We supply storage racks to data-centre operators. We need a rack enclosure that powers, cools and connects 60 hard drives to outside servers.

1. It holds sixty 3.5-inch drives to SFF-8301 (147 x 101.6 x 26.1 mm, 0.7 kg, 8 W), with SFF-8482 connectors.
2. It fits a 19-inch rack within 4U (177.8 mm). Posts are 450 mm apart and holes 465.1 mm. When shut, it reaches at most 750 mm behind the front post face and 45 mm in front.
3. It runs on our rail kit:
   - 600 mm of travel; each rail takes 8 mm of width, up to 76 mm above the 4U space's bottom.
   - Slots for studs with 5.2 mm heads and 3.4 mm necks, 57, 218, 417 and 578 mm behind the post face, 60.8 mm up; the last three also 28.3 mm up.
   - A 4 mm upright locking pin each side, 228.5 mm from centre and 8.5 mm before the post face.
   - Rear brackets with load-bearing ledges.
4. One person replaces any drive unit, fan, supply or data unit while the rest runs, without tools. Releasing a drive takes at most 20 N of finger force. Each point for drawing out the whole enclosure bears 250 N.
5. Two separate data units each reach all drives, with six SFF-8644 ports and one RJ45 each.
6. It uses two CRPS supplies (185 x 73.5 x 40 mm, 1,600 W, 200 to 240 V). Either carries everything.
7. Air enters at the front at 5 to 35 °C and warms by at most 20 K with one main fan stopped.
8. Mass is at most 80 kg with drives, without rails.
9. We need 4,000 a year at a factory cost of €2,000, without drives and rails.
10. We cut, punch, stamp, bend, weld and coat sheet, and assemble. Regular suppliers cast, mould, extrude, machine, and make springs, circuit boards, cables, seals and labels.

The designer's answer:

**Sixty drives in four units**

The drives decide the layout, so I start with them. Laid flat behind a front door, they fit four across and six high, which is 24. A second set at the rear makes 48, with no room left for supplies. They have to stand on end and lift out upward. A drive is 147 mm tall, and 4U leaves 30.8 mm for everything above and below it.

Standing drives can face two ways. Broadside to the air, four carriers of 106.7 mm take 426.8 of the 429.6 mm between the lower walls, and fifteen rows make 60. But then each row is a wall across the airflow. I turn them edge-on: twelve across at 28.5 mm pitch, with 2.4 mm between drives for air, in five rows. Four such rows hold only 48. A sixth would add 111 mm to a depth of 680 mm behind the posts and break the 750 mm limit.

Twelve lanes leave a centre channel 52.8 mm wide and a duct along each side wall. The supplies stand on edge in the channel's rear, one over the other: 2 x 73.5 = 147 mm high. Flat and side by side they would need about 150 mm of width and cost four drives in the last row. The two data modules, 23.2 mm thick, drop into the channel further forward, with a small fan behind them.

The body is 175 mm high. Its walls stand 432 mm apart outside at the bottom, which leaves 9 mm a side for the 8 mm rails, and step out to 436 mm above them. The lid is 447 mm wide.

**Getting at a drive with another enclosure above**

A lid that travels with the chassis must be taken off and put down somewhere before a drive can be reached. I fix the lid to the rack instead, by two front tabs and the rail kit's rear ledges, and let the chassis roll out from under it. The last carrier ends 586 mm behind the lid's front edge, so the 600 mm of travel clears it. Pins in the lid's sides run under the tub's rolled rim with about 0.8 mm of play, so the lid can't lift.

A fixed pull handle with room for a hand would stand too far out for the 45 mm limit. My handles fold flat and reach 36.5 mm before the post face, orange grip strip included. Each swings 90° on 5 mm pins. A torsion spring set to 260 N mm holds it shut with 260 / 57.8 = 4.5 N at the grip. A sprung catch on the lower pin hooks behind the rail's locking pin, and the opening handle turns it aside.

I size each handle for 250 N. Pulled at mid-height, with the loaded lugs 46 mm below and 59.5 mm above, the long lower pin takes the larger share, 250 x 59.5 / 105.5 = 141 N. With all of that on the lug 19.7 mm from one bracket arm and 38.4 mm from the other, it bends at 141 x 19.7 x 38.4 / 58.1 / 12.3 = 149 MPa, which is moderate for steel. Pulled low on the grip, level with that lug, it bends at 265 MPa. ISO 2338 pins are unhardened, so I must confirm their yield point or take hardened ISO 8734 pins.

**Holding and releasing a drive**

Each drive hangs in a U-shaped PC-ABS carrier. Two orange PA6 cups slide in its head, pushed apart by one spring, and their noses stand 1.55 mm into windows in the cross walls. Pinching the cups draws the noses in and gives the grip for lifting. The noses are ramped underneath, so a carrier clicks home. One leg is narrower than the other, so a carrier turned round stops on the first guides. At 240,000 carriers a year, moulding is the only sensible process, and the guides can be pressed out of the cross walls at no extra part cost.

**Air for the back rows**

The drives take 60 x 8 = 480 W, the two data chips 40 W and the fans up to 128 W. With conversion losses I allow 750 W. At a 15 K rise that needs 750 / (1.2 x 1005 x 15) = 0.041 m³/s.

Five rows in series would give the last row everyone else's heat. So the front twelve drives exhaust into the side ducts. Fresh air for the other 48 passes beside the centre channel into the 23 mm gap behind the front row. A slanted baffle parts the two streams, and a flange narrows each duct to send about two thirds of the air to the rear rows. That share is an estimate. It means 0.028 m³/s through two passages of 12.8 x 157 mm, or 7 m/s.

Four 80 mm fans pull at the rear. Each has light flaps in front of it that backflow closes if the fan stops. The fans unlatch rearward, as do the supplies.

**Power and data**

Both supplies feed one 12 V bus through an upright board. At full rating one gives 1,600 / 12 = 133 A, so I choose a 150 A edge socket. The baseboard carries all 60 drive sockets and the rear ports. Slots beside each socket leave a springy strip, which keeps one drive's shaking from the next.

Each data module needs (60 + 24) x 2 = 168 signal pairs plus four for Ethernet. Its connector has 183. Two levers draw the module home and lift it out.

**Making 4,000 a year**

The cost aim splits the sheet metal by size and quantity. The tub, lid, grille and long walls are punched on a turret and bent, because 4,000 a year wouldn't repay large dies. The twenty cross walls per enclosure make 80,000 a year and earn two progressive dies, one for front and one for rear walls, which pierce the air openings and press up the guides in one pass. The first row's front walls also have screw holes, so that die needs exchangeable punches. This asks for openings clear of the forms and one sheet thickness, 0.91 mm. The tub and long walls are 1.21 mm galvanised steel, and the hinge brackets 1.9 mm.

The handles are die-cast aluminium, hollowed from behind to 2.2 mm walls. One casting, turned over, serves both sides, as do the hinge bracket and baffle. Carriers, cups, fan guards and bays are moulded with draft. Heat sinks are sawn from an extrusion. Drives, supplies, fans, connectors, clinched standoffs and screws are bought.

**Putting it together**

1. Weld the ears and hinge brackets to the tub, press in studs and standoffs, and screw down the baseboard.
2. Weld the cross walls between the long walls as one cage outside the tub. The front row is welded and painted black first, since it shows through the grille. Lower the cage in and screw it down.
3. Snap in the light pipes. Add the power board, channel cover, rear wall, top covers and fan bays.
4. Fit the grille, catches and handles, then the supplies, modules, fans and loaded carriers.
5. Slide on the lid.

**Check against the brief**

1. Sixty drives: met, 5 x 12, each lifting out alone.
2. Rack fit: met as drawn. The body is 175 mm high (limit 177.8), reaches 680 mm behind the post face (750), fan lamps included, and 36.5 mm before it (45). Only 0.8 mm is free below, so the loaded floor's sag must be worked out.
3. Rail kit: met on dimensions, with studs 57, 218, 417 and 578 mm behind the post face, 5.2 mm heads, and 9 mm a side for 8 mm rails. The catch's snap over the locking pin is to be tested.
4. Service: met by layout without tools, but screws through the ears, if fitted for transport, need a driver. So does changing a drive inside its carrier, or a fan inside its guard or holder. Cords and data cables need cable arms with 600 mm of travel, which aren't in the model. Release force is to be tested; I estimate 13 N from the spring, before friction. The 250 N pull is to be tested on the whole handle mounting.
5. Data: ports and connector pairs are provided. The fast lanes aren't routed yet, so this is open and to be tested. A single-port SATA drive can answer only one unit, so the target also needs dual-port SAS drives.
6. Power: met by calculation for running drives, 750 W against 1,600 W from one supply. Sixty drives starting at once could draw more, so they must start in turn. The converters for the drives' 5 V aren't laid out yet. Start-up and failover are to be tested.
7. Air rise: to be tested with one fan stopped, and with the chassis drawn out from under its lid.
8. Mass: about 70 kg estimated against 80 kg, of which the drives are 60 x 0.7 = 42 kg. To be weighed.
9. Cost: not costed, so the €2,000 is open until parts, tooling and labour are priced. Shared left and right pieces, dies only for small or much repeated pieces, and standard supplies and fans serve it.

Three weak spots stay open. The data modules share a single fan, so its speed signal and a thermometer on each module must raise the alarm. How long the chips can run while it is swapped has to be calculated. The fifth row breathes air already warmed by three others, by 3 x 96 / (1.2 x 1005 x 0.028) = 8.5 K, which its drives must bear at 35 °C. And the air split rests on an estimated throttle, which may need trimming after the first thermal test.

design.py (build123d, millimetres) builds the pieces and their assembly, and ends with product, the parts list, where each made piece names the folder of its shop programs. Its other words: bodies: what moves as one, the first standing still; joins: how the copies of a body hold; joints: a tree, each at 0 in the pose drawn; stops: copies that meet at the end of a range; followers: pushed along until they touch; springs: their two ends; cables: drawn only; order: each copy with the way it comes from, and how far; show: about six seconds of the product at work; limbs: a latch, tab or flap that bends as part of its piece; yearly: how many are made in a year; spec: the ratings, loads, sizes and flows of such a product; tools: tool points with their payload. Part 1 of 3:

FILE: design.py
from math import asin, cos, degrees, radians, sin, tan

from build123d import *

# The grille's face is y = 0; chassis sheets are drawn in place, for the right side.
# The rail kit, whose rear brackets carry the lid while the chassis is out, and the cable arms belong to the rack, and are left out

THIN, T, THICK, HEAVY, FILM = 0.91, 1.21, 1.52, 1.9, 0.5  # steel of 20, 18, 16 and 14 gauge; plastic film
PLAY, DRAFT = 0.3, 0.6
SLACK = 0.8  # where a catch or a plug has the tolerances of several sheets to take up
PRESS = 0.04
M3, M3_CLEAR, CLINCH, COLLAR, FLAT_HEAD = 3, 3.4, 4.2, 1.1, 5
SIDES = (1, -1)

# Chassis
WIDTH, HEIGHT, DEPTH = 447, 175, 640
LOW_X, HIGH_X, STEP_Z = 216, 218, (80.5, 87.5)  # the walls step inward for the rails
TUB_Y, LIP_Y, LIP_Z, SKIRT_Z = 2.5, -8, 9.4, 157
DECK, BACK = 172, DEPTH - T
LEDGE = DECK - T  # covers lie on flanges of this height
BEAM_Y = 622
STUD_D = 5.4
RAIL_STUDS = [(83, 60)] + [(y, z) for y in (244, 443, 604) for z in (27.5, 60)]
LID_PINS, LID_PIN_Z = (8, 473, 605), 165.5
LID_RIBS = [(14, 56), (355, 56), (435, 14)]  # place, length
RACK_HOLES, RACK_PANEL, POST_Y = 465.1, 482.6, 26  # EIA-310, 19 inch
EAR_HOLES_Z, TAB_HOLE_Z, TAB_Z = (94.45, 110.35, 126.2, 138.9), 170.65, (161, HEIGHT)  # EIA-310 holes of the third and fourth unit
EAR_SCREWS, BRACKET_SCREW = [(13, 100), (13, 143)], (15, 62)  # tie each front corner to the grille and the liner
SEALS_Y, GASKET_Y, SQUEEZE = (122, 247.5, 358.5, 469.5, 580.5), (-4.5, 630), 0.2  # foam is drawn as it sits, a little into what it presses on

# Grille
COLUMN, COLUMNS, SLOT_W, SLOT_L, SLOT_PITCH = 7.125, 28, 4.9, 14.4, 16.8
FIELD_Z, VENT_Z, GRILLE_SCREW_Z, NOSE_SCREWS_Z = (20.5, 144), 12, 150, (152, 160.5)
STATUS_X, STATUS_PITCH, LAMP_Z, LAMP_HOLE = -146, 7.2, 13.7, 3.8

# Handles
PIVOT, HANDLE_Z, PIN_D, PIN_SEAT = (228.5, 7.5), 86.5, 5, 4.97  # m6 pins in reamed seats; the open handle leaves a driver's way to the rack screws
HANDLE_W, HANDLE_H, HANDLE_T, HANDLE_BAR, HANDLE_WALL, KNUCKLE = 69, 127, 10, 13.5, 2.2, 4.5
LUGS_Z, LUG_T = (-59.5, -46, 46, 59.5), 5
BRACKET_Z, BRACKET_H, WASHERS_Z, PINS = 49.9, 60, (21.8, 148.5, 149.5), ((17.4, 65), (143, 12))  # each pin's place and length
CATCH_Z, CATCH_H, CATCH_WEB, CATCH_REST, CATCH_SWING, HOOK_TURN = 34.65, 23.7, 10, -7, 40, -13
COILS_Z = {"handle": 48.3, "catch": 30.6}
# Torsion springs: radius, wire, pitch, turns, and for each leg where it leaves the coil and its length
COILS = {"handle": (4.2, 1.6, 1.7, 16, ((243, 6.7), (212, 12))), "catch": (3.4, 0.8, 0.9, 7, ((125, 9.2), (205, 16.9))),
         "lever": (3, 0.7, 0.8, 4, ((80, 14.2), (-31, 12)))}

# Drives, SFF-8301, and their plug, SFF-8482
DRIVE_T, DRIVE_W, DRIVE_L, DRIVE_Z = 26.1, 101.6, 147, 13.5
SIDE_HOLES, HOLE_X, PLUG_AT = (28.5, 130.1), DRIVE_T / 2 - 6.35, (DRIVE_T / 2 - 3.5, 20.7)
PITCH, LANES, ROW_PITCH = 28.5, 6, 111
CARRIER_W, CARRIER_L, HEAD_H, ROOF, LEG_T, LEG_END = 27.8, 106.7, 11.5, 1.5, 2.4, 14.5
LEGS_X = {-1: (-11, 11), 1: (-5, 11)}  # the rear leg is narrower, so a carrier that is turned round stops on the first guides
UNC6, UNC6_HEAD = 3.5, 6
FLOOR_Z, FLOOR_T, FLOOR_TABS_Y, BARB = DRIVE_L + 1.2, 1.2, (-36, 0, 36), 0.6
ROOM_W, ROOM_L = 24.6, 98.8
CUPS_Y, CUP_IN, CUP_WALL, LATCH_IN, LATCH_TRAVEL = 4, 19.3, 1.6, 20.2, 6
NOSE_X, NOSE_W, NOSE_H, NOSE_OUT = -7, 2.6, 6.6, 1.95
FINGER_HOLE = (9, 5.5, 9)  # two radii, and how far apart they lie
SPRING_D, SPRING_WIRE = 7, 0.7

# Cages
CAGE_W, BAY = LANES * PITCH, CARRIER_L / 2 + 0.4
LINER_X, DUCT_X = LOW_X - T - HEAVY, LOW_X - T - 16
CHANNEL_X = DUCT_X - CAGE_W - 0.2
BAFFLE_X = CHANNEL_X + 14
ROWS = [((LINER_X + BAFFLE_X) / 2, 5 + THIN + BAY)] + [((DUCT_X + CHANNEL_X) / 2, 192 + k * ROW_PITCH) for k in range(4)]
CAGES = [(s * x, y) for s in SIDES for x, y in ROWS]
LANE_X = [(k - (LANES - 1) / 2) * PITCH for k in range(LANES)]
GAP_X = [x + PITCH / 2 for x in LANE_X[:-1]]
BAYS = [(x + dx, y) for x, y in CAGES for dx in LANE_X]
WALL_Z, TABS_Z, TAB_H, TAB_L, GUIDE_H, PIPE_T = (11, 168), (45, 134), 6, 1.2, 2.2, 1.6
GUIDES_Z, GUIDE_L, AIR_Z, AIR_W = (45, 89.5, 134), 12.5, [(54.5, 80), (99, 124.5), (143.5, 162)], 22
THROTTLE = (212.5, 591)  # a flange narrows each side duct, so that the rear rows get two thirds of the air
DUCT_SCREWS = {16: [(209, 19), (323, 19), (165, 42), (542, 42)], 18: [(y, 136) for y in (146, 214, 331, 450)]}  # by standoff
LINER_SCREWS, WALL_SCREWS = [(121, 30), (121, 62)], [(629, 108), (629, 150)]
BAFFLE_SCREWS = [(y, z) for y in (50, 100) for z in (30, 149)]
COVERS, COVER_SCREWS_X, NOSE_SCREW_Y = [(117.5, 136.5, 126), (583, BEAM_Y - 1, 596)], (35, 209), 36  # from, to, screws
FEET_X, FEET_Y = 18.5, (60, 105, 310, 402)

# Baseboard
BOARD_Z, BOARD_T, BOARD_X, BOARD_Y = 8, 2, 212, (3, 636)
BOARD_TOP = BOARD_Z + BOARD_T
BOARD_SCREWS = [(s * x, y) for s in SIDES for x in (70, 184) for y in [y - 25 for _, y in ROWS] + [590]]
FOOT_SCREWS = [(s * FEET_X, y) for s in SIDES for y in FEET_Y]
TONGUE_W, TONGUE_L, TONGUE_SLOT = 9, 56, 2

# Centre channel
MODULE_X, MODULE_Y, MODULE_L, MODULE_W, MODULE_Z = 14.4, 198.5, 313, 22 + T, (23, 171)
LEVER_Y, LEVER_Z, LEVER_L, LEVER_W, LEVER_TOP, LEVER_BOTTOM = 147.5, 164, 124.5, 20.3, 8, -4
LEVER_OPEN, TOE, TOE_W, HEEL, COIL_ROOM = 55, (11, -1.4), 12, (10.6, 5.5), 5  # toe and heel straddle the bulkhead's top bar
LEVER_STOP_Z = LEVER_Z - (CLINCH / 2 - LEVER_BOTTOM) / cos(radians(LEVER_OPEN))
MODULE_LAMPS_Y, MODULE_LAMP_X, MODULE_LAMP_Z = (-120.5, -114.5, -108.5), -5.4, 168.5
KEY_X, KEY_W, KEY_Z, HOLDER_KEY = 8.4, 3, 142, (20, 122)  # bridges that stop a module or the fan holder that is turned round
CLIP_Y, CLIP_Z = 9, 131
SPACERS = [(s * y, z) for s in SIDES for y, z in ((LEVER_Y, LEVER_Z), (LEVER_Y, LEVER_STOP_Z), (CLIP_Y, CLIP_Z), (147, 31))]
CARD_T, CARD_X, CARD_L, CARD_Z = 1.6, 4 - MODULE_W / 2, 280, (24, 124)
# The backplane connector, column by column. Its 183 pairs take 60 drive lanes, 24 host lanes and Ethernet, which aren't laid
MANAGEMENT = ["SDA", "SCL", "SLOT", "PM_SDA", "PM_SCL", "ALERT", "PWOK1", "PWOK2", "TACH5"]
CONTACTS, CONTACT_PITCH = [["+12V"] * 9, ["GND"] * 9] + [["GND", None, None] * 3] * 61 + [MANAGEMENT], (2, 1.4)
PLUG_L, PLUG_T, PLUG_Z = len(CONTACTS) * CONTACT_PITCH[0] + 1, 12.5, (13.5, 41)
CARD_SCREWS = [(y, z) for y in (-130, 130) for z in (32, 114)]
CHIP_AT, CHIP_W, CHIP_H, PAD_T, PAD_GAP = (40, 83), 35, 3, 1.5, 1.15  # the sink squeezes the pad by a quarter
SINK_L, SINK_W, SINK_FOOT, SINK_BASE, FIN_H, FINS = 90, 77.7, 36, 2.8, 8.7, 18
HOLDER_Y, HOLDER_L, HOLDER_FLOOR, HOLDER_WALL, HOLDER_SEAT, SMALL_FAN_Z = 396, 70, 134, 2.6, 0.9, 46
BULKHEADS = [(y - s * (length / 2 + PLAY), s) for y, length in ((MODULE_Y, MODULE_L), (HOLDER_Y, HOLDER_L)) for s in SIDES]
BULKHEAD_TABS_Z, BULKHEAD_GUIDES_Z, WINDOW_Z = (65, 115), (40, 71, 110), (153, LEVER_Z + TOE[1] + 0.2)
HATCH_Y, HATCH_Z, HATCH_SCREWS = (432.5, 494.5), 168, [(445, 161.5), (485, 161.5)]

# Supplies, CRPS 185 x 73.5 x 40, on edge
PSU_T, PSU_H, PSU_L, PSU_Y, PSU_Z = 40, 73.5, 185, 678, (48.75, 126.25)
PSU_CARD_X, PSU_CARD_W, PSU_CARD_L, PSU_BARB_Y, PSU_LATCH_Y = -11.5, 64, 11.5, -20, -60
SLEEVE_X, SLEEVE_H, SLEEVE_SCREWS_Y = CHANNEL_X - 6, PSU_H + 2 * (PLAY + T), (520, 610)
POWER_X, POWER_Y, POWER_Z, POWER_FINGERS = 10 - CHANNEL_X, (437, 488), (13, 165), 32
POWER_SCREWS = [(445, 40), (445, 150), (455, 88)]
SUPPLY_KEYS = [(490, z) for z in PSU_Z]  # pins that stop the card of a supply that is upside down
STATUS_HEADERS = {"power board": (452, 106), "baseboard": (4, 484)}  # the cable between them carries the supplies' PMBus, alert and power-good lines

# Sockets: body, slot
SOCKET_SIZES = {"Drive socket": ((5.2, 41, 8.15), (1.5, 33.8, 5.3)),  # SFF-8482
                "Module socket": ((PLUG_T + 4, PLUG_L + 4, 11), (PLUG_T + 0.4, PLUG_L + 0.6, 8.2)),
                "Power socket": ((9, POWER_FINGERS + 6, 12), (1.8, POWER_FINGERS + 0.6, 9.8)),
                "Supply socket": ((2 * (PSU_CARD_X - POWER_X - CARD_T), 71, 14), (1.8, PSU_CARD_W + 0.6, 8.5)),  # CRPS
                "Small fan socket": ((12, 9, 10), (8.4, 5.4, 6 + SLACK))}

# Fans
FAN_BAY_X, FAN_PITCH, FAN_Z, FAN_BAY_L = 117, 90, 91, 61.5
FANS_X = [s * FAN_BAY_X + d * FAN_PITCH / 2 for s in SIDES for d in SIDES]
GUARD_W, GUARD_H, GUARD_T, GUARD_UP, CELL_W, CELL_H, BAY_FLOOR = 89, 112, 2.5, 10, 87.6, 109.6, 3.4
FAN_HOLES, BOSS_H, FAN_T = {80: 71.5, 40: 32}, 6, {80: 38, 40: 28}
CATCH_Y, TONGUE_Y, TONGUE_DEEP, CATCH_W, BARB_Z, FAN_LAMP = 54.5, 64.2, 46, 26, -17, (-36, 57.5)
FAN_PLUG, FLAPS_Y, FLAP_L, FLAP_W, FLAP_PIN = (-25, 46), [38.2 - k * 15.4 for k in range(5)], 14, 63, 2
FAN_KEY_X = 16  # a rib in each cell's roof stops a fan that is upside down
BAY_SCREWS = [(s * (FAN_PITCH / 2 + 38), y) for s in SIDES for y in (-38, 56)]

# Rear ports: SFF-8644 pairs, RJ45, lamps
HOST_X, HOST_W, HOST_H = [s * (46 + k * 25.6) for s in SIDES for k in range(3)], 23.4, 13
JACK_X, JACK_W, JACK_H = [s * 119.5 for s in SIDES], 16, 13.8
LAMP_BLOCKS_X, LAMP_PITCH, LED_D = [x + k * 13.7 for x in (166.5, -169) for k in range(3)], 5.2, 3
PORT_LAMPS_X = [x - s * LAMP_PITCH / 2 for x in LAMP_BLOCKS_X for s in SIDES]
STATUS_LAMPS = [(s * STATUS_X + k * STATUS_PITCH, s) for s in SIDES for k in (-1, 0, 1)]  # front, then rear
REAR_SCREWS = [(s * x, z) for s in SIDES for x, z in ((12, 6), (32, 6), (117.5, 6), (199, 6), (34, 32))]
EARTH_AT, VENT, VENT_PITCH, PORT_PLAY = (-206, 27), 5, 6.25, 0.4  # the earth lug screws into a collar of its own

UP, DOWN, FORE, AFT, RIGHT, LEFT = (0, 0, 1), (0, 0, -1), (0, -1, 0), (0, 1, 0), (1, 0, 0), (-1, 0, 0)
ON, UNDER = (Align.CENTER, Align.CENTER, Align.MIN), (Align.CENTER, Align.CENTER, Align.MAX)
CUT = Mode.SUBTRACT


def at(point, way, along=None):
    """A place whose z points along way."""
    return Location(Plane(point, x_dir=along, z_dir=way))


def across(axis, place):
    """The sketch plane square to an axis; its coordinates are the other two, in their order."""
    return {"x": Plane.YZ.offset(place), "y": Plane.XZ.offset(-place), "z": Plane.XY.offset(place)}[axis]


def block(xs, ys, zs, mode=Mode.ADD):
    with Locations((sum(xs) / 2, sum(ys) / 2, sum(zs) / 2)):
        Box(abs(xs[1] - xs[0]), abs(ys[1] - ys[0]), abs(zs[1] - zs[0]), mode=mode)


def bent(axis, span, line, t=T):
    """Sheet folded along a middle line, with an inside radius of one thickness."""
    points = [Vector(p) for p in line]
    with BuildPart() as sheet:
        with BuildSketch(across(axis, sum(span) / 2)):
            with BuildLine():
                start = points[0]
                for before, corner, after in zip(points, points[1:], points[2:]):
                    come, go = (corner - before).normalized(), (after - corner).normalized()
                    leg = 1.5 * t * tan(radians(come.get_angle(go) / 2))
                    flat = Line(start, corner - come * leg)
                    start = TangentArc(flat @ 1, corner + go * leg, tangent=come) @ 1
                Line(start, points[-1])
            trace(line_width=t)
        extrude(amount=abs(span[1] - span[0]) / 2, both=True)
    return sheet.part


def drafted(sketch, plane, *depths, angle=DRAFT):
    """A sketch drawn out from a parting plane to each depth, narrowing as it goes."""
    with BuildPart() as whole:
        for depth in depths:
            way = plane.z_dir * (1 if depth > 0 else -1)
            with BuildPart():
                prism = extrude(plane * sketch, abs(depth), dir=way)
                draft([f for f in prism.faces() if abs(f.normal_at().dot(way)) < 0.5], Plane(plane.origin, z_dir=way), angle)
    return whole.part


def outline(*points):
    with BuildSketch() as shape:
        Polygon(*points, align=None)
    return shape.sketch


def patch(xs, ys, r=0):
    with BuildSketch() as shape:
        with Locations((sum(xs) / 2, sum(ys) / 2)):
            Rectangle(abs(xs[1] - xs[0]), abs(ys[1] - ys[0]))
        if r:
            fillet(shape.vertices(), r)
    return shape.sketch


def holes(seats, d, depth=HEAVY):
    with Locations(*seats):
        Cylinder(d / 2, depth, align=UNDER, mode=CUT)


def countersinks(seats):
    with Locations(*seats):
        CounterSinkHole(M3 / 2 + 0.1, FLAT_HEAD / 2, HEAVY, 90)


def collars(seats):
    """Drawn collars, tapped M3, on the side away from the screw; their thread is as long as a nut's."""
    with Locations(*seats):
        Cylinder((M3 + T) / 2, T + COLLAR, align=UNDER)
    holes(seats, M3, T + COLLAR)


def bridges(seats, length, w, h, t):
    """Strips that are slit along both sides and pressed up."""
    top = [(-length / 2, 0), (h - length / 2, h), (length / 2 - h, h), (length / 2, 0)]
    with BuildPart() as strip:
        extrude(Plane.XZ * outline(*top, *[(x, z - t) for x, z in top[::-1]]), w / 2, both=True)
    with Locations(*seats):
        Box(length, w, t, align=UNDER, mode=CUT)
        add(strip.part)


def perforate(plane, field, openings):
    """Puts a field of sheet with many openings in place of the plain one."""
    extrude(plane * field, T, mode=CUT)
    extrude(plane * Face(field.wire(), [opening.wire() for opening in openings]), T)


def wall_seats(points, inset=0, sides=SIDES):
    """Places on the tub's side walls, facing out."""
    return [at((s * ((HIGH_X if z > STEP_Z[1] else LOW_X) - inset), y, z), (s, 0, 0)) for s in sides for y, z in points]


def rear_seats(points, y=DEPTH):
    return [at((x, y, z), AFT) for x, z in points]


def cage_slots(rows):
    """Slots for the tabs of cross walls, where one slot takes both walls between two rows, and for the barbs of the light pipes."""
    spans = [(rows[0][1] - BAY - THIN - 0.5, rows[0][1] - BAY + 0.5)]
    spans += [(y + BAY - 0.1, y + ROW_PITCH - BAY + 0.1) for _, y in rows[:-1]]
    spans += [(rows[-1][1] + BAY - 0.5, rows[-1][1] + BAY + THIN + 0.5)]
    with BuildSketch() as slots:
        add([patch(span, (z - TAB_H / 2, z + TAB_H / 2 + 0.2)) for span in spans for z in TABS_Z])
        with Locations(*[(y + BAY + THIN + PIPE_T / 2, GUIDES_Z[1]) for _, y in rows]):
            Rectangle(PIPE_T + 0.4, TAB_H + 2 * SLACK)
    return slots.sketch


def handed(part, side):
    return part if side > 0 else part.mirror(Plane.YZ)


SIDE_SCREWS = DUCT_SCREWS[16] + DUCT_SCREWS[18] + LINER_SCREWS + WALL_SCREWS
GRILLE_TAB = [(11, 11)]
SLEEVE_SCREWS = [(y, z) for z in PSU_Z for y in SLEEVE_SCREWS_Y]
SINK_SCREWS = [(CHIP_AT[0], CHIP_AT[1] + s * SINK_FOOT) for s in SIDES]
FAN_BAY_SCREWS = [(s * FAN_BAY_X + x, FAN_Z + z) for s in SIDES for x, z in BAY_SCREWS]
SOCKETS = [(x + PLUG_AT[0], y + PLUG_AT[1]) for x, y in BAYS]
GRILLE_SCREWS = [(s * (ROWS[0][0] + GAP_X[k]), GRILLE_SCREW_Z) for s in SIDES for k in (0, 3)]


# ---------------------------------------------------------------- chassis

def make_tub():
    low, high, crest = LOW_X - T / 2, HIGH_X - T / 2, HEIGHT - 3 * T
    wall = [(low, T / 2), (low, STEP_Z[0]), (high, STEP_Z[1]), (high, crest)]
    with BuildPart() as tub:
        add(bent("y", (TUB_Y, BACK), [(-x, z) for x, z in wall[::-1]] + wall))
        with BuildSketch(across("y", TUB_Y)):  # hems, under which the lid's pins run
            with BuildLine():
                hem = ThreePointArc((high, crest), (high + 1.5 * T, crest + 1.5 * T), (high + 3 * T, crest))
                Line(hem @ 1, hem @ 1 - (0, 3))
            trace(line_width=T)
            mirror(about=Plane.YZ)
        extrude(amount=BACK - TUB_Y, dir=AFT)
        block((-LOW_X + 4, LOW_X - 4), (-1, TUB_Y), (0, T))
        block((-LOW_X + 3, LOW_X - 3), (BACK - 3 * T, BACK), (0, T), CUT)
        add(bent("x", (-LOW_X + 5, LOW_X - 5), [(BEAM_Y, T / 2), (BACK - T / 2, T / 2), (BACK - T / 2, LIP_Z)]))
        holes([at((x, y, 0), DOWN) for x, y in BOARD_SCREWS + FOOT_SCREWS], CLINCH - PRESS)
        holes(wall_seats(RAIL_STUDS), STUD_D - PRESS)
        countersinks(wall_seats(SIDE_SCREWS))
        holes(wall_seats(EAR_SCREWS + [BRACKET_SCREW]), M3_CLEAR)
        collars(wall_seats(GRILLE_TAB) + rear_seats([p for p in REAR_SCREWS if p[1] < LIP_Z], BACK))
    return tub.part


def make_lid():
    x, z = WIDTH / 2 - T / 2, HEIGHT - T / 2
    with BuildPart() as lid:
        add(bent("y", (0, BACK), [(-x, SKIRT_Z), (-x, z), (x, z), (x, SKIRT_Z)]))
        block((-HIGH_X, HIGH_X), (LIP_Y, 0), (HEIGHT - T, HEIGHT))
        add(bent("x", (-LOW_X + 2, LOW_X - 2), [(BEAM_Y, z), (DEPTH + T / 2, z), (DEPTH + T / 2, LID_PIN_Z + 1)]))
        for y, length in LID_RIBS:  # pressed down over the centre channel
            for level, mode in ((HEIGHT - T, Mode.ADD), (HEIGHT, CUT)):
                add(drafted(patch((-length / 2, length / 2), (y - 4, y + 4), 3), across("z", level), -0.7, angle=45), mode=mode)
        holes([at((s * WIDTH / 2, y, LID_PIN_Z), (s, 0, 0)) for s in SIDES for y in LID_PINS], CLINCH - PRESS)
    return lid.part


def make_lid_tab(side=1):
    with BuildPart() as tab:
        add(bent("z", TAB_Z, [(WIDTH / 2 + T / 2, 2), (WIDTH / 2 + T / 2, POST_Y - T / 2), (RACK_PANEL / 2, POST_Y - T / 2)]))
        fillet(tab.edges().filter_by(Axis.Y).group_by(Axis.X)[-1], 4)
        with BuildSketch(across("y", POST_Y)), Locations((RACK_HOLES / 2, TAB_HOLE_Z)):
            SlotOverall(7.5, 5.5)
        extrude(amount=T, mode=CUT)
        holes([at((WIDTH / 2, LID_PINS[0], LID_PIN_Z), LEFT)], 6)
    return handed(tab.part, side)


def grille_slots():
    """Column, width, lower and upper end of each slot."""
    low, top = FIELD_Z
    short = (top - low) % SLOT_PITCH
    for n in range(-COLUMNS, COLUMNS + 1):
        x, first = n * COLUMN, top - (0 if n % 2 else short + SLOT_PITCH - SLOT_L)
        spans = [(first - k * SLOT_PITCH - SLOT_L, first - k * SLOT_PITCH) for k in range(7)]
        spans += [(low, low + short) if n % 2 else (top - short, top), (VENT_Z - 5, VENT_Z + 5)]
        if abs(x - STATUS_X) < 2 * COLUMN:
            spans = [(max(a, low + 8.3), b) for a, b in spans if b > low + 10]
        for a, b in spans:
            yield x, SLOT_W + (0.8 if n % 4 == 2 and 30 < a < 125 else 0), a, b

def make_grille():
    low, high, inner, flanges = LOW_X - T, HIGH_X - PLAY, HIGH_X - 1.5 * T, (HANDLE_Z + 5, 160)
    field = patch((4 - low, low - 4), (VENT_Z - 7, FIELD_Z[1] + 2))
    openings = [Pos(x, (a + b) / 2) * SlotOverall(b - a, w, rotation=90) for x, w, a, b in grille_slots()]
    openings += [Pos(x, LAMP_Z) * Circle(LAMP_HOLE / 2) for x, s in STATUS_LAMPS if s > 0]
    with BuildPart() as grille:
        block((-low, low), (0, T), (1.5, HANDLE_Z))
        block((1.5 * T - inner, inner - 1.5 * T), (0, T), (HANDLE_Z, flanges[1] + 5))
        add(bent("x", (-high, high), [(T / 2, flanges[1] + 5), (T / 2, DECK - T / 2), (LIP_Y, DECK - T / 2)]))
        add(bent("z", flanges, [(-inner, 19), (-inner, T / 2), (inner, T / 2), (inner, 19)]))
        collars(wall_seats(EAR_SCREWS, T))
        add(bent("z", (4, 18), [(-LOW_X - T / 2, 17), (-LOW_X - T / 2, T / 2), (LOW_X + T / 2, T / 2), (LOW_X + T / 2, 17)]))
        countersinks(wall_seats(GRILLE_TAB, -T) + [at((0, 0, z), FORE) for z in NOSE_SCREWS_Z])
        holes(rear_seats(GRILLE_SCREWS, T), CLINCH - PRESS)
        perforate(across("y", T), field, openings)
    return grille.part


def make_status_panel():
    with BuildPart() as panel:
        add(drafted(patch((-14, 14), (-7.5, 13), 1.5), Plane.XY, 1.4))
        with BuildSketch() as sill:
            Ellipse(13, 2.6)
            split(bisect_by=Plane.XZ)
        extrude(Pos(0, -4.6, 1.4) * sill.sketch, 1.2, dir=UP)
        holes([Pos(k * STATUS_PITCH, 0, 1.4) for k in (-1, 0, 1)], M3_CLEAR)
    return panel.part


def make_ear(side=1):
    x, y, top = HIGH_X + THICK / 2, POST_Y - THICK / 2, HANDLE_Z + HANDLE_H / 2 + 1 + THICK / 2
    with BuildPart() as ear:
        add(bent("z", (STEP_Z[1] + 1, top - 4), [(x, 0.5), (x, y), (RACK_PANEL / 2, y)], THICK))
        add(bent("y", (0.5, y - 4), [(x, top - 10), (x, top), (RACK_PANEL / 2, top)], THICK))
        fillet(ear.edges().filter_by(Axis.Z).group_by(Axis.X)[-1].group_by(Axis.Z)[-1], 2)
        holes(rear_seats([(RACK_HOLES / 2, z) for z in EAR_HOLES_Z], POST_Y), 6.5)
        holes([Pos(*PIVOT, top + THICK / 2)], PIN_D + 0.25)
        holes(wall_seats(EAR_SCREWS, -THICK, [1]), M3_CLEAR)
    return handed(ear.part, side)


def make_hinge_bracket():
    x, z, tip = LOW_X + HEAVY / 2, (BRACKET_H - HEAVY) / 2, PIVOT[0] + 6
    with BuildPart() as bracket:
        add(bent("y", (0.5, 22), [(tip, -z), (x, -z), (x, z), (tip, z)], HEAVY))
        fillet(bracket.edges().filter_by(Axis.Z).group_by(Axis.X)[-1], 5)
        holes([Pos(*PIVOT, BRACKET_H / 2)], PIN_D + 0.25, BRACKET_H)
        holes([at((LOW_X + HEAVY, BRACKET_SCREW[0], s * (BRACKET_SCREW[1] - BRACKET_Z)), RIGHT) for s in SIDES], M3_CLEAR)  # one for each side
    return bracket.part


def handle_hollows():
    """Pockets in the handle's back, parted by the ribs that carry the lugs."""
    h, bar = HANDLE_H / 2 - HANDLE_WALL, HANDLE_BAR - 2 * HANDLE_WALL
    with BuildSketch() as hollows:
        add(handle_frame(HANDLE_WALL))
        add(patch((KNUCKLE - 25, KNUCKLE), (-HANDLE_H, HANDLE_H)), mode=CUT)
        add([patch((KNUCKLE - HANDLE_WALL - bar, KNUCKLE - HANDLE_WALL), (a + LUG_T / 2, b - LUG_T / 2), 1.5) for a, b in zip(LUGS_Z, LUGS_Z[1:])])
        add([patch((KNUCKLE - 23, KNUCKLE - 14.5), (s * h, s * (h - bar)), 1.5) for s in SIDES])
    return [drafted(face, across("y", -PIVOT[1]), HANDLE_T - HANDLE_WALL, angle=3.5) for face in hollows.faces()]


def handle_frame(inset=0):
    x0, x1, h, bar = KNUCKLE - HANDLE_W + inset, KNUCKLE - inset, HANDLE_H / 2 - inset, HANDLE_BAR - 2 * inset
    with BuildSketch() as frame:
        add(patch((x0, x1), (-h, h)))
        fillet(frame.vertices().group_by(Axis.X)[-1], 1.5)
        fillet(frame.vertices().group_by(Axis.X)[0], 10 - inset)
        add(patch((x0 + bar, x1 - bar), (bar - h, h - bar), 10 + inset), mode=CUT)
    return frame.sketch


def make_handle(bored=True):
    """About its pivot; the same casting, turned over, serves the left side."""
    back = across("y", -PIVOT[1])
    with BuildPart() as lug:
        add(drafted(patch((-KNUCKLE, KNUCKLE), (-LUG_T / 2, LUG_T / 2)), back, -PIVOT[1] - KNUCKLE, angle=1.5))
        fillet(lug.edges().group_by(Axis.Y)[-1].filter_by(Axis.Z), KNUCKLE - 1)
    with BuildPart() as handle:
        add(drafted(handle_frame(), back, HANDLE_T, angle=2))
        fillet(handle.edges().group_by(Axis.Y)[0], 1.2)
        add(handle_hollows(), mode=CUT)
        with Locations(*[(0, 0, z) for z in LUGS_Z]):
            add(lug.part)
        if bored:
            Cylinder(PIN_SEAT / 2, HANDLE_H, mode=CUT)
    return handle.part


def make_strip():
    with BuildPart() as strip:
        extrude(patch((-3.5, 3.5), (-28, 28), 1.5), FILM)
    return strip.part


def make_catch():
    """Two hooks on a web, loose on the handle's pin. Their ramps ride over the rail kit's 4 mm pin, which then stands 10 behind the pivot;
    their faces lie square to that radius, so a pull can't turn them. The handle's back meets the flats at half its swing, and turns
    the hooks aside until they lie on the bracket."""
    web, x, z = (-5.5, 2.5), THICK / 2 - CATCH_WEB, (CATCH_H - THICK) / 2
    root = x + 1.5 * THICK
    hook = [(-1, -5.5), (4, -5.5), (7.35, -1.6), (8.75, 2.25), (4, 5.5), (-2.3, 7), (-2.3, 12), (1, 12), (1, 13.2), (-4.6, 17.7), (-6.95, 12)]
    with BuildSketch() as flange:
        add(outline((root, web[0]), *[Vector(p).rotate(Axis.Z, HOOK_TURN) for p in hook], (root, web[1])))
        fillet(flange.vertices().filter_by(lambda v: v.X > root + 1), 0.6)
    with BuildPart() as catch:
        add(bent("y", web, [(0, -z), (x, -z), (x, z), (0, z)], THICK))
        extrude([across("z", s * z) * flange.face() for s in SIDES], THICK / 2, both=True)
        block((x - THICK, x + THICK), (web[0], web[0] + 3), (-6, 6), CUT)  # the spring's seat
        Cylinder(PIN_D / 2 + 0.1, CATCH_H, mode=CUT)
    return catch.part


def coil_leg(kind, k):
    """Root, way and length of a torsion spring's lower (0) or upper (1) leg."""
    r, _, pitch, turns, legs = COILS[kind]
    c, s = cos(radians(legs[k][0])), sin(radians(legs[k][0]))
    rise = (turns + (legs[0][0] - legs[1][0]) / 360) * pitch
    return Vector(r * c, r * s, k * rise), Vector(-s, c, 0) * SIDES[k], legs[k][1]


def make_coil(kind):
    r, wire = COILS[kind][:2]
    with BuildPart() as spring:
        with BuildSketch(Plane.XZ):
            add(patch((r - wire / 2, r + wire / 2), (-wire / 2, coil_leg(kind, 1)[0].Z + wire / 2)))
        revolve()
        for root, way, length in (coil_leg(kind, 0), coil_leg(kind, 1)):
            with Locations(at(root, way)):
                Cylinder(wire / 2 - 0.01, length, align=ON)
    return spring.part


def make_strip_seal(x, y, z):
    with BuildPart() as seal:
        Box(x, y, z, align=ON)
    return seal.part


def make_rear_wall():
    low, high, y, inner = LOW_X, HIGH_X - 3 * T, DEPTH - T / 2, HIGH_X - 1.5 * T
    vents = [Pos(x, FAN_Z) * place * Rectangle(VENT, VENT) for x in FANS_X for place in GridLocations(VENT_PITCH, VENT_PITCH, 10, 12)]
    with BuildPart() as wall:
        block((-low, low), (BACK, DEPTH), (0.5, STEP_Z[0]))
        add(bent("x", (-high, high), [(y, STEP_Z[0]), (y, DECK - T / 2), (BEAM_Y, DECK - T / 2)]))
        add(bent("z", (100, 158), [(-inner, BEAM_Y), (-inner, y), (inner, y), (inner, BEAM_Y)]))
        collars(wall_seats(WALL_SCREWS, T) + rear_seats(FAN_BAY_SCREWS + [EARTH_AT]))
        holes(rear_seats(REAR_SCREWS), M3_CLEAR)
        with BuildSketch(across("y", DEPTH)):
            add(port_openings())
            add(patch((-SLEEVE_X - 1, SLEEVE_X + 1), (PSU_Z[0] - SLEEVE_H / 2 - 1, PSU_Z[1] + SLEEVE_H / 2 + 1)))
            with Locations(*[(x - FAN_PLUG[0], FAN_Z + FAN_PLUG[1]) for x in FANS_X]):
                Rectangle(13, 10)
        extrude(amount=T, mode=CUT)
        for s in SIDES:
            field = patch((s * (FAN_BAY_X - 78), s * (FAN_BAY_X + 78)), (FAN_Z - 39, FAN_Z + 39))
            perforate(across("y", DEPTH), field, [vent for vent in vents if s * vent.center().X > 0])
    return wall.part


def port_openings():
    with BuildSketch() as ports:
        for places, w, h in ((HOST_X, HOST_W, HOST_H), (JACK_X, JACK_W, JACK_H)):
            with Locations(*[(x, BOARD_TOP + h / 2) for x in places]):
                Rectangle(w + 2 * PORT_PLAY, h + 2 * PORT_PLAY)
        with Locations(*[(x, LAMP_Z + k * LAMP_PITCH) for x in PORT_LAMPS_X for k in (0, 1)], *[(x, LAMP_Z) for x, s in STATUS_LAMPS if s < 0]):
            Circle(LAMP_HOLE / 2)
    return ports.sketch


def make_port_panel(side=1):
    with BuildPart() as panel:
        with BuildSketch():
            add(patch((side * 24, side * 214), (3.5, 41), 2))
            add(port_openings(), mode=CUT)
            add([patch((x - 3.2, x + 3.2), (z - 3 if z > LIP_Z else 0, z + 3), 1.5) for x, z in REAR_SCREWS], mode=CUT)
            add(patch((EARTH_AT[0] - 5, EARTH_AT[0] + 5), (EARTH_AT[1] - 12, EARTH_AT[1] + 4)), mode=CUT)
        extrude(amount=FILM)
    return panel.part


# ---------------------------------------------------------------- cages

def make_cage_wall(way, screwed=False):
    """The rear (1) or front (-1) wall of a bay, which lies toward +y. Bridges guide the carriers' legs and end their travel."""
    ledge, top, window = DRIVE_Z + LEG_END, DRIVE_Z + LATCH_TOP + 0.5, 5.5  # the nose's ramp ends just clear of the window's sill
    left, right = sorted(-way * x for x in LEGS_X[way])
    air = AIR_Z[:-1] + [(GRILLE_SCREW_Z + 4, AIR_Z[-1][1])] if screwed else AIR_Z
    with BuildPart() as wall:
        with BuildSketch(across("y", 0)):
            add(patch((-CAGE_W / 2, CAGE_W / 2), (ledge - 6, DECK), 1))
            with Locations(*[(0, z) for z in TABS_Z]):
                Rectangle(CAGE_W + 2 * TAB_L, TAB_H)
            with Locations(*[(x, 0) for x in GAP_X]):
                add([patch((-5, 5), (25, 35.5), 2)] + [patch((-AIR_W / 2, AIR_W / 2), zs, 2) for zs in air], mode=CUT)
                if screwed:
                    with Locations((0, GRILLE_SCREW_Z)):
                        Circle(M3_CLEAR / 2, mode=CUT)
            add([patch((s * (CAGE_W - AIR_W) / 2, s * (CAGE_W / 2 - 2)), zs, 2) for s in SIDES for zs in AIR_Z], mode=CUT)
            with Locations(*[(x - way * NOSE_X, top - window / 2) for x in LANE_X]):
                Rectangle(5, window, mode=CUT)
        extrude(amount=THIN)
        bridges([at((x + (left + right) / 2, 0, z), AFT, UP) for x in GAP_X for z in GUIDES_Z], GUIDE_L, PITCH - (right - left) - 0.5, GUIDE_H, THIN)
        bridges([at((x, 0, z), AFT, UP) for x in (LANE_X[0] + left - 1.25, LANE_X[-1] + right + 1.25) for z in GUIDES_Z], GUIDE_L, 2, GUIDE_H, THIN)
        bridges([at((x, 0, ledge - 1.5), AFT, RIGHT) for x in LANE_X], 14, 3, GUIDE_H, THIN)
    return wall.part


def make_light_pipe():
    """Six pipes in a frame, behind each row of drives. It is pushed down until it stands on the baseboard, and its barbs snap into the long walls."""
    edge, z = CAGE_W / 2 - 0.1, GUIDES_Z[1]
    with BuildPart() as pipe:
        with BuildSketch(across("y", PIPE_T)):
            add(patch((edge - 2, edge), (BOARD_TOP, TABS_Z[1])))
            add(outline((edge, z - TAB_H / 2), (edge + 0.2 + BARB, z + TAB_H / 2 - 1), (edge + 0.2 + BARB, z + TAB_H / 2), (edge, z + TAB_H / 2)))
            mirror(about=Plane.YZ)
            add([patch((x - 1.5, x + 1.5), (BOARD_TOP + 2, DECK)) for x in LANE_X])
            with Locations(*[(0, z) for z in TABS_Z]):
                Rectangle(2 * edge, TAB_H + 3)
        extrude(amount=PIPE_T)
    return pipe.part


def make_channel_wall(side=1):
    x, top, foot, end = CHANNEL_X - T / 2, LEDGE - T / 2, BOARD_TOP + T / 2, BACK - T / 2
    with BuildPart() as wall:
        block((CHANNEL_X - T, CHANNEL_X), (30, BACK - 2 * T), (BOARD_TOP + 2 * T, LEDGE - 2 * T))
        block((CHANNEL_X - T, CHANNEL_X), (COVERS[0][1] + 2, COVERS[1][0] - 2), (LEDGE - 2 * T, DECK))
        add([bent("y", span, [(x, 150), (x, top), (BAFFLE_X - 1, top)]) for span in ((30, COVERS[0][1]), COVERS[1][:2])])
        add([bent("y", (y - 10, y + 10), [(x, 20), (x, foot), (FEET_X - 4.5, foot)]) for y in FEET_Y])
        add(bent("z", (26, 38), [(x, BEAM_Y), (x, end), (40, end)]))
        holes([Pos(FEET_X, y, BOARD_TOP + T) for y in FEET_Y], M3_CLEAR)
        collars([Pos(COVER_SCREWS_X[0], y, LEDGE) for y in (NOSE_SCREW_Y, COVERS[0][2], COVERS[1][2])] + rear_seats(REAR_SCREWS[4:5], BACK))
        countersinks([at((CHANNEL_X - T, y, z), LEFT) for y, z in BAFFLE_SCREWS] + [at((CHANNEL_X, y, z), RIGHT) for y, z in HATCH_SCREWS])
        holes([at((CHANNEL_X, y, z), RIGHT) for y, z in (SUPPLY_KEYS if side > 0 else POWER_SCREWS + SLEEVE_SCREWS)], CLINCH - PRESS)
        if side > 0:
            holes([at((CHANNEL_X, y, z), RIGHT) for y, z in POWER_SCREWS], 7)  # the way for the power board's screws and their driver
            bridges([at((CHANNEL_X - T, HOLDER_Y + HOLDER_KEY[0], HOLDER_KEY[1]), LEFT, UP)], GUIDE_L, KEY_W, GUIDE_H, T)
        with BuildSketch(across("x", CHANNEL_X - T)):
            add(cage_slots(ROWS[1:]))
            add([patch((y + s * 0.2, y - s * (THIN + 0.2)), (z - TAB_H / 2, z + TAB_H / 2 + 0.2)) for y, s in BULKHEADS for z in BULKHEAD_TABS_Z])
        extrude(amount=T, mode=CUT)
    return handed(wall.part, side)


def make_duct_wall(side=1):
    x, top = DUCT_X + T / 2, LEDGE - T / 2
    with BuildPart() as wall:
        add(bent("y", (131, 587), [(x, WALL_Z[0]), (x, top), (HIGH_X - T - PLAY, top)]))
        add(bent("z", (WALL_Z[0], 162), [(x, 570), (x, THROTTLE[1]), THROTTLE]))
        block((DUCT_X + 2 * T, HIGH_X - T - PLAY), (COVERS[0][0], COVERS[1][1]), (LEDGE - T, LEDGE))
        collars([Pos(COVER_SCREWS_X[1], y, LEDGE) for _, _, y in COVERS])
        holes([at((DUCT_X, y, z), LEFT) for y, z in DUCT_SCREWS[16] + DUCT_SCREWS[18]], CLINCH - PRESS)
        extrude(across("x", DUCT_X) * cage_slots(ROWS[1:]), T, dir=RIGHT, mode=CUT)
    return handed(wall.part, side)


def make_baffle():
    """Parts the front row's exhaust from the fresh air for the other rows; turned over for the left side."""
    x = BAFFLE_X - T / 2
    with BuildPart() as baffle:
        add(bent("z", WALL_Z, [(x, TUB_Y), (x, 122), (DUCT_X - PLAY, 135)]))
        holes([at((BAFFLE_X, y, z), RIGHT) for y, z in BAFFLE_SCREWS], CLINCH - PRESS)
        extrude(across("x", BAFFLE_X) * cage_slots(ROWS[:1]), T, dir=LEFT, mode=CUT)
    return baffle.part


def make_liner():
    """The front row's outer wall."""
    with BuildPart() as liner:
        with BuildSketch(across("x", 0)):
            add(patch((TUB_Y, 128), (22, WALL_Z[1])))
            add(cage_slots(ROWS[:1]), mode=CUT)
            with Locations(*LINER_SCREWS):
                Circle((CLINCH - PRESS) / 2, mode=CUT)
            with Locations(BRACKET_SCREW):
                Circle(M3 / 2, mode=CUT)
            add([patch((0, y + 4), (z - 3, z + 3), 2) for y, z in EAR_SCREWS], mode=CUT)  # room for the grille's collars
        extrude(amount=HEAVY / 2, both=True)
    return liner.part


def make_cover(k):
    y0, y1, y = COVERS[k]
    half, middle = (COVER_SCREWS_X[1] - COVER_SCREWS_X[0]) / 2, sum(COVER_SCREWS_X) / 2
    with BuildPart() as cover:
        block((CHANNEL_X - middle, middle - CHANNEL_X), (y0, y1), (LEDGE, DECK))
        countersinks([Pos(s * half, y, DECK) for s in SIDES])
    return cover.part


def make_nose():
    y, top, end = T + THICK / 2, LEDGE + THICK / 2, BULKHEADS[0][0] - THIN - PLAY
    half = [(13, 8), (BAFFLE_X, 28), (BAFFLE_X, end), (CHANNEL_X, end), (CHANNEL_X, end - 3)]  # cut back for the levers' heels
    with BuildPart() as nose:
        add(bent("x", (-13, 13), [(y, FIELD_Z[0]), (y, top), (end - 3, top)], THICK))
        extrude(across("z", LEDGE) * outline(*half, *[(-x, y) for x, y in half[::-1]]), THICK, dir=UP)
        holes([at((0, T, z), FORE) for z in NOSE_SCREWS_Z], CLINCH - PRESS)
        countersinks([Pos(s * COVER_SCREWS_X[0], NOSE_SCREW_Y, LEDGE + THICK) for s in SIDES])
    return nose.part

def make_bulkhead(keyed=False):
    """Ends a bay of the centre channel, which lies toward +y; toes and barbs catch in its windows, and the levers' heels bear on its top."""
    half = CHANNEL_X - T - 0.1
    with BuildPart() as wall:
        with BuildSketch(across("y", 0)):
            add(patch((-half, half), (15, LEVER_Z + HEEL[1] - 2), 1))
            with Locations(*[(0, z) for z in BULKHEAD_TABS_Z]):
                Rectangle(2 * (half + TAB_L), TAB_H)
            add([patch((x - w / 2, x + w / 2), WINDOW_Z) for x, w in ((-MODULE_X, TOE_W + 2), (0, 9), (MODULE_X, TOE_W + 2))], mode=CUT)
            with Locations((0, 80)), GridLocations(2 * MODULE_X, 27, 2, 4):
                RectangleRounded(17, 23, 2, mode=CUT)
        extrude(amount=THIN)
        bridges([at((0, 0, z), AFT, UP) for z in BULKHEAD_GUIDES_Z], 14, 5, GUIDE_H, THIN)
        bridges([at((s * MODULE_X, 0, MODULE_Z[0] - 1.5), AFT, RIGHT) for s in SIDES], 14, 3, GUIDE_H, THIN)
        if keyed:
            bridges([at((s * MODULE_X + KEY_X, 0, KEY_Z), AFT, UP) for s in SIDES], GUIDE_L, KEY_W, GUIDE_H, THIN)
    return wall.part


def make_hatch():
    x, top, low = CHANNEL_X - 1.5 * T, HATCH_Z + T / 2, HATCH_SCREWS[0][1] - 5
    with BuildPart() as hatch:
        add(bent("y", HATCH_Y, [(-x, low), (-x, top), (x, top), (x, low)]))
        collars([at((s * (CHANNEL_X - T), y, z), (s, 0, 0)) for s in SIDES for y, z in HATCH_SCREWS])
    return hatch.part


def make_sleeve():
    """The CRPS bay of one supply; the latch's barb stands in the window on top. The gap in one side lets the brake's punch in."""
    x, z, lip = SLEEVE_X - T / 2, (SLEEVE_H - T) / 2, 15
    with BuildPart() as sleeve:
        add(bent("y", (HATCH_Y[1] + 0.5, PSU_Y - 1), [(x, -lip), (x, -z), (-x, -z), (-x, z), (x, z), (x, lip)]))
        countersinks([at((T - SLEEVE_X, y, 0), RIGHT) for y in SLEEVE_SCREWS_Y])
        block((-14, -6), (PSU_Y + PSU_BARB_Y - 7, PSU_Y + PSU_BARB_Y + SLACK), (z - T, z + T), CUT)
    return sleeve.part


# ---------------------------------------------------------------- drive carrier

HEAD_TOP = DRIVE_L + HEAD_H
CEILING = HEAD_TOP - ROOF
LATCH_TOP = CEILING - 0.2
PARTING = across("x", HOLE_X)


def carrier_room():
    """The hollow of the head, in which the latches slide; two ribs hold the spring and stop the latches."""
    ribs = (CUPS_Y - LATCH_IN + LATCH_TRAVEL, CUPS_Y + LATCH_IN - LATCH_TRAVEL)
    with BuildSketch() as room:
        RectangleRounded(ROOM_W, ROOM_L, 0.5)
        add([patch((s * (SPRING_D / 2 + PLAY), s * (SPRING_D / 2 + PLAY + 1.2)), ribs) for s in SIDES], mode=CUT)
    with BuildPart() as hollow:
        add(drafted(room.sketch, across("z", DRIVE_L), HEAD_H - ROOF))
        block((-6, 6), (-ROOM_L / 3, ROOM_L / 3), (DRIVE_L, FLOOR_Z + FLOOR_T + 0.05))  # the floor lies under the ribs
    return hollow.part


def carrier_notches():
    with BuildPart() as notches:
        for s in SIDES:
            shape = patch((s * (ROOM_L / 2 - 1), s * (CARRIER_L / 2 + 1)), (CEILING - NOSE_H - 0.7, CEILING))
            add(drafted(shape, across("x", -CARRIER_W / 2), CARRIER_W / 2 + NOSE_X + NOSE_W / 2 + PLAY))
            for y in FLOOR_TABS_Y:
                block((s * (ROOM_W / 2 - 1), s * CARRIER_W / 2), (y - 3.3, y + 3.3), (FLOOR_Z, FLOOR_Z + FLOOR_T + 0.1))
    return notches.part


def drive_screw_seat(way):
    return at((HOLE_X, way * CARRIER_L / 2, SIDE_HOLES[1]), (0, way, 0))


def countersunk(d, head, length):
    """The outline of a countersunk screw or of its hole, from the face z = 0 down."""
    with BuildPart() as shape:
        Cylinder(d / 2, length, align=UNDER)
        Cone(d / 2, head / 2, (head - d) / 2, align=UNDER)
    return shape.part


def finger_holes():
    big, small, apart = FINGER_HOLE
    lean, rounds = asin((big - small) / apart), ((CUP_IN + big, big), (CUP_IN + big + apart, small))
    with BuildSketch() as eggs:
        for s in SIDES:
            for y, r in rounds:
                with Locations((0, CUPS_Y + s * y)):
                    Circle(r)
            near, far = [(r * cos(lean), CUPS_Y + s * (y + r * sin(lean))) for y, r in rounds]
            add(outline(near, far, (-far[0], far[1]), (-near[0], near[1])))
    return eggs.sketch


def make_carrier():
    """About the middle of the drive's plug end. The legs' tips spring over the drive, with tapered pegs for its lower side holes; two screws in the upper ones carry it."""
    out, inner = CARRIER_L / 2, CARRIER_L / 2 - LEG_T
    with BuildPart() as carrier:
        add(drafted(patch((-out, out), (DRIVE_L, HEAD_TOP + 0.3)), PARTING, CARRIER_W / 2 - HOLE_X, -CARRIER_W / 2 - HOLE_X))
        for s in SIDES:
            leg = outline((s * inner, LEG_END), (s * (out - 1), LEG_END), (s * out, LEG_END + 4), (s * out, DRIVE_L + 1), (s * inner, DRIVE_L + 1))
            add(drafted(leg, PARTING, *[x - HOLE_X for x in LEGS_X[s]]))
            lead = [outline((x, LEG_END + 5), (x + 2 * e, LEG_END - 1), (x - 5 * e, LEG_END - 1)) for x, e in zip(LEGS_X[s], SIDES)]
            extrude([across("y", s * out) * corner.face() for corner in lead], 2 * LEG_T, both=True, mode=CUT)
            with Locations(at((HOLE_X, s * (inner + 0.1), SIDE_HOLES[0]), (0, -s, 0))):
                Cone(1.4, 0.5, 1.5, align=ON)
            add(drive_screw_seat(s) * countersunk(UNC6 + 0.2, UNC6_HEAD, LEG_T), mode=CUT)
        split(bisect_by=across("z", HEAD_TOP), keep=Keep.BOTTOM)
        add([carrier_room(), carrier_notches()], mode=CUT)
        extrude(across("z", HEAD_TOP) * finger_holes(), ROOF, dir=DOWN, mode=CUT)
        with BuildSketch(across("z", HEAD_TOP)):  # label field, and a dimple that points to the front
            add(patch((-8, 8), (CUPS_Y - 14.5, CUPS_Y + 14.5), 1))
            with Locations((0, -out)):
                Circle(7)
        extrude(amount=-0.2, mode=CUT)
    return carrier.part


def make_carrier_floor():
    """Snaps into the head from below, and keeps the cups and their spring in while the drive is out."""
    half, top = ROOM_W / 2 - 0.15, FLOOR_Z + FLOOR_T
    with BuildPart() as floor:
        extrude(across("z", FLOOR_Z) * patch((-half, half), (0.2 - ROOM_L / 2, ROOM_L / 2 - 0.2), 0.5), FLOOR_T)
        for s in SIDES:
            tab = outline((s * half, FLOOR_Z), (s * (ROOM_W / 2 + BARB), FLOOR_Z), (s * (ROOM_W / 2 + BARB), FLOOR_Z + 0.4), (s * half, top))
            extrude([across("y", y) * tab.face() for y in FLOOR_TABS_Y], 3, both=True)
    return floor.part


def latch_shell(way, inset=0):
    """The outside of a finger cup or, inset by its wall, the inside."""
    half = ROOM_W / 2 - PLAY - inset
    with BuildSketch() as plan:
        add(patch((-half, half), (CUPS_Y + way * (LATCH_IN + inset), way * (ROOM_L / 2 - 0.15 - inset))))
        fillet(plan.vertices().group_by(Axis.Y)[::way][0], 7.5 - inset)
        fillet(plan.vertices().group_by(Axis.Y)[::way][-1], 2.4 - inset)
    return drafted(plan.sketch, across("z", LATCH_TOP), FLOOR_Z + FLOOR_T + 0.1 + inset - LATCH_TOP, angle=1)


def make_latch(way):
    """The rear (1) or front (-1) finger cup, with the ramped nose that stands in the cage wall."""
    root, tip = way * (ROOM_L / 2 - 1), way * (CARRIER_L / 2 + NOSE_OUT)
    with BuildPart() as latch:
        add(drafted(patch((NOSE_X - NOSE_W / 2, NOSE_X + NOSE_W / 2), (root, tip)), across("z", LATCH_TOP), -NOSE_H))
        split(bisect_by=Plane((0, tip, LATCH_TOP - 1), z_dir=(0, way * 5.6, -2.4)), keep=Keep.BOTTOM)
        add(latch_shell(way))
        add(latch_shell(way, CUP_WALL), mode=CUT)
    return latch.part


def make_latch_spring():
    with BuildPart() as spring:
        Cylinder(SPRING_D / 2, 2 * LATCH_IN, align=ON)
        Hole(SPRING_D / 2 - SPRING_WIRE)
    return spring.part


def make_drive():
    with BuildPart() as drive:
        Box(DRIVE_T, DRIVE_W, DRIVE_L, align=ON)
        for z, d in zip(SIDE_HOLES, (2.8, UNC6)):  # 6-32; a peg bears on the thread's crests
            holes([at((HOLE_X, s * DRIVE_W / 2, z), (0, s, 0)) for s in SIDES], d, 5)
        holes([at((DRIVE_T / 2, s * 95.25 / 2, z), RIGHT) for s in SIDES for z in (41.3, 117.5)], 2.8, 5)
        with Locations(PLUG_AT):
            Box(7.2, 44, 5.5, align=ON, mode=CUT)
            Box(1.2, 33.4, 5.5, align=ON)
    return drive.part


def make_socket(size, slot):
    """A connector that stands on z = 0: its body, and its slot with a funnel."""
    with BuildPart() as socket:
        Box(*size, align=ON)
        with Locations((0, 0, size[2])):
            Box(*slot, align=UNDER, mode=CUT)
        chamfer(socket.faces().sort_by(Axis.Z)[-1].inner_wires()[0].edges(), 1.2)
    return socket.part


# ---------------------------------------------------------------- I/O module, about the middle of its length

def make_module_tray():
    x, end = T / 2 - MODULE_W / 2, MODULE_L / 2 - T / 2
    face, lip = T - MODULE_W / 2, MODULE_W / 2 - T - 0.1
    with BuildPart() as tray:
        block((-MODULE_W / 2, face), (1.5 * T - end, end - 1.5 * T), MODULE_Z)
        add(bent("z", (MODULE_Z[0], 151), [(KEY_X - KEY_W / 2 - 0.6, -end), (x, -end), (x, end), (lip, end)]))  # the front lip leaves a slot for the key
        holes([at((face, y, z), RIGHT) for y, z in SPACERS + CARD_SCREWS], CLINCH - PRESS)
        bridges([at((face, s * (LEVER_Y - LEVER_L + 10), LEVER_Z + LEVER_BOTTOM - 2), RIGHT, AFT) for s in SIDES], 17, 4, 3, T)
        with BuildSketch(across("y", 0)), Locations((-0.5, 87)), GridLocations(6, 6.5, 2, 18):
            Rectangle(4.5, 5)
        extrude(amount=MODULE_L, both=True, mode=CUT)
    return tray.part


def make_module_cover():
    with BuildPart() as cover:
        block((MODULE_W / 2 - T, MODULE_W / 2), (-MODULE_L / 2, MODULE_L / 2), MODULE_Z)
        countersinks([at((MODULE_W / 2, y, z), RIGHT) for y, z in SPACERS])
    return cover.part


def lamp_holes():
    with BuildPart() as pins:
        with Locations(*[(-MODULE_LAMP_X, -LEVER_Y - y, LEVER_TOP + 2) for y in MODULE_LAMPS_Y]):
            Cylinder(1.1, 4.4, align=UNDER)
    return pins.part
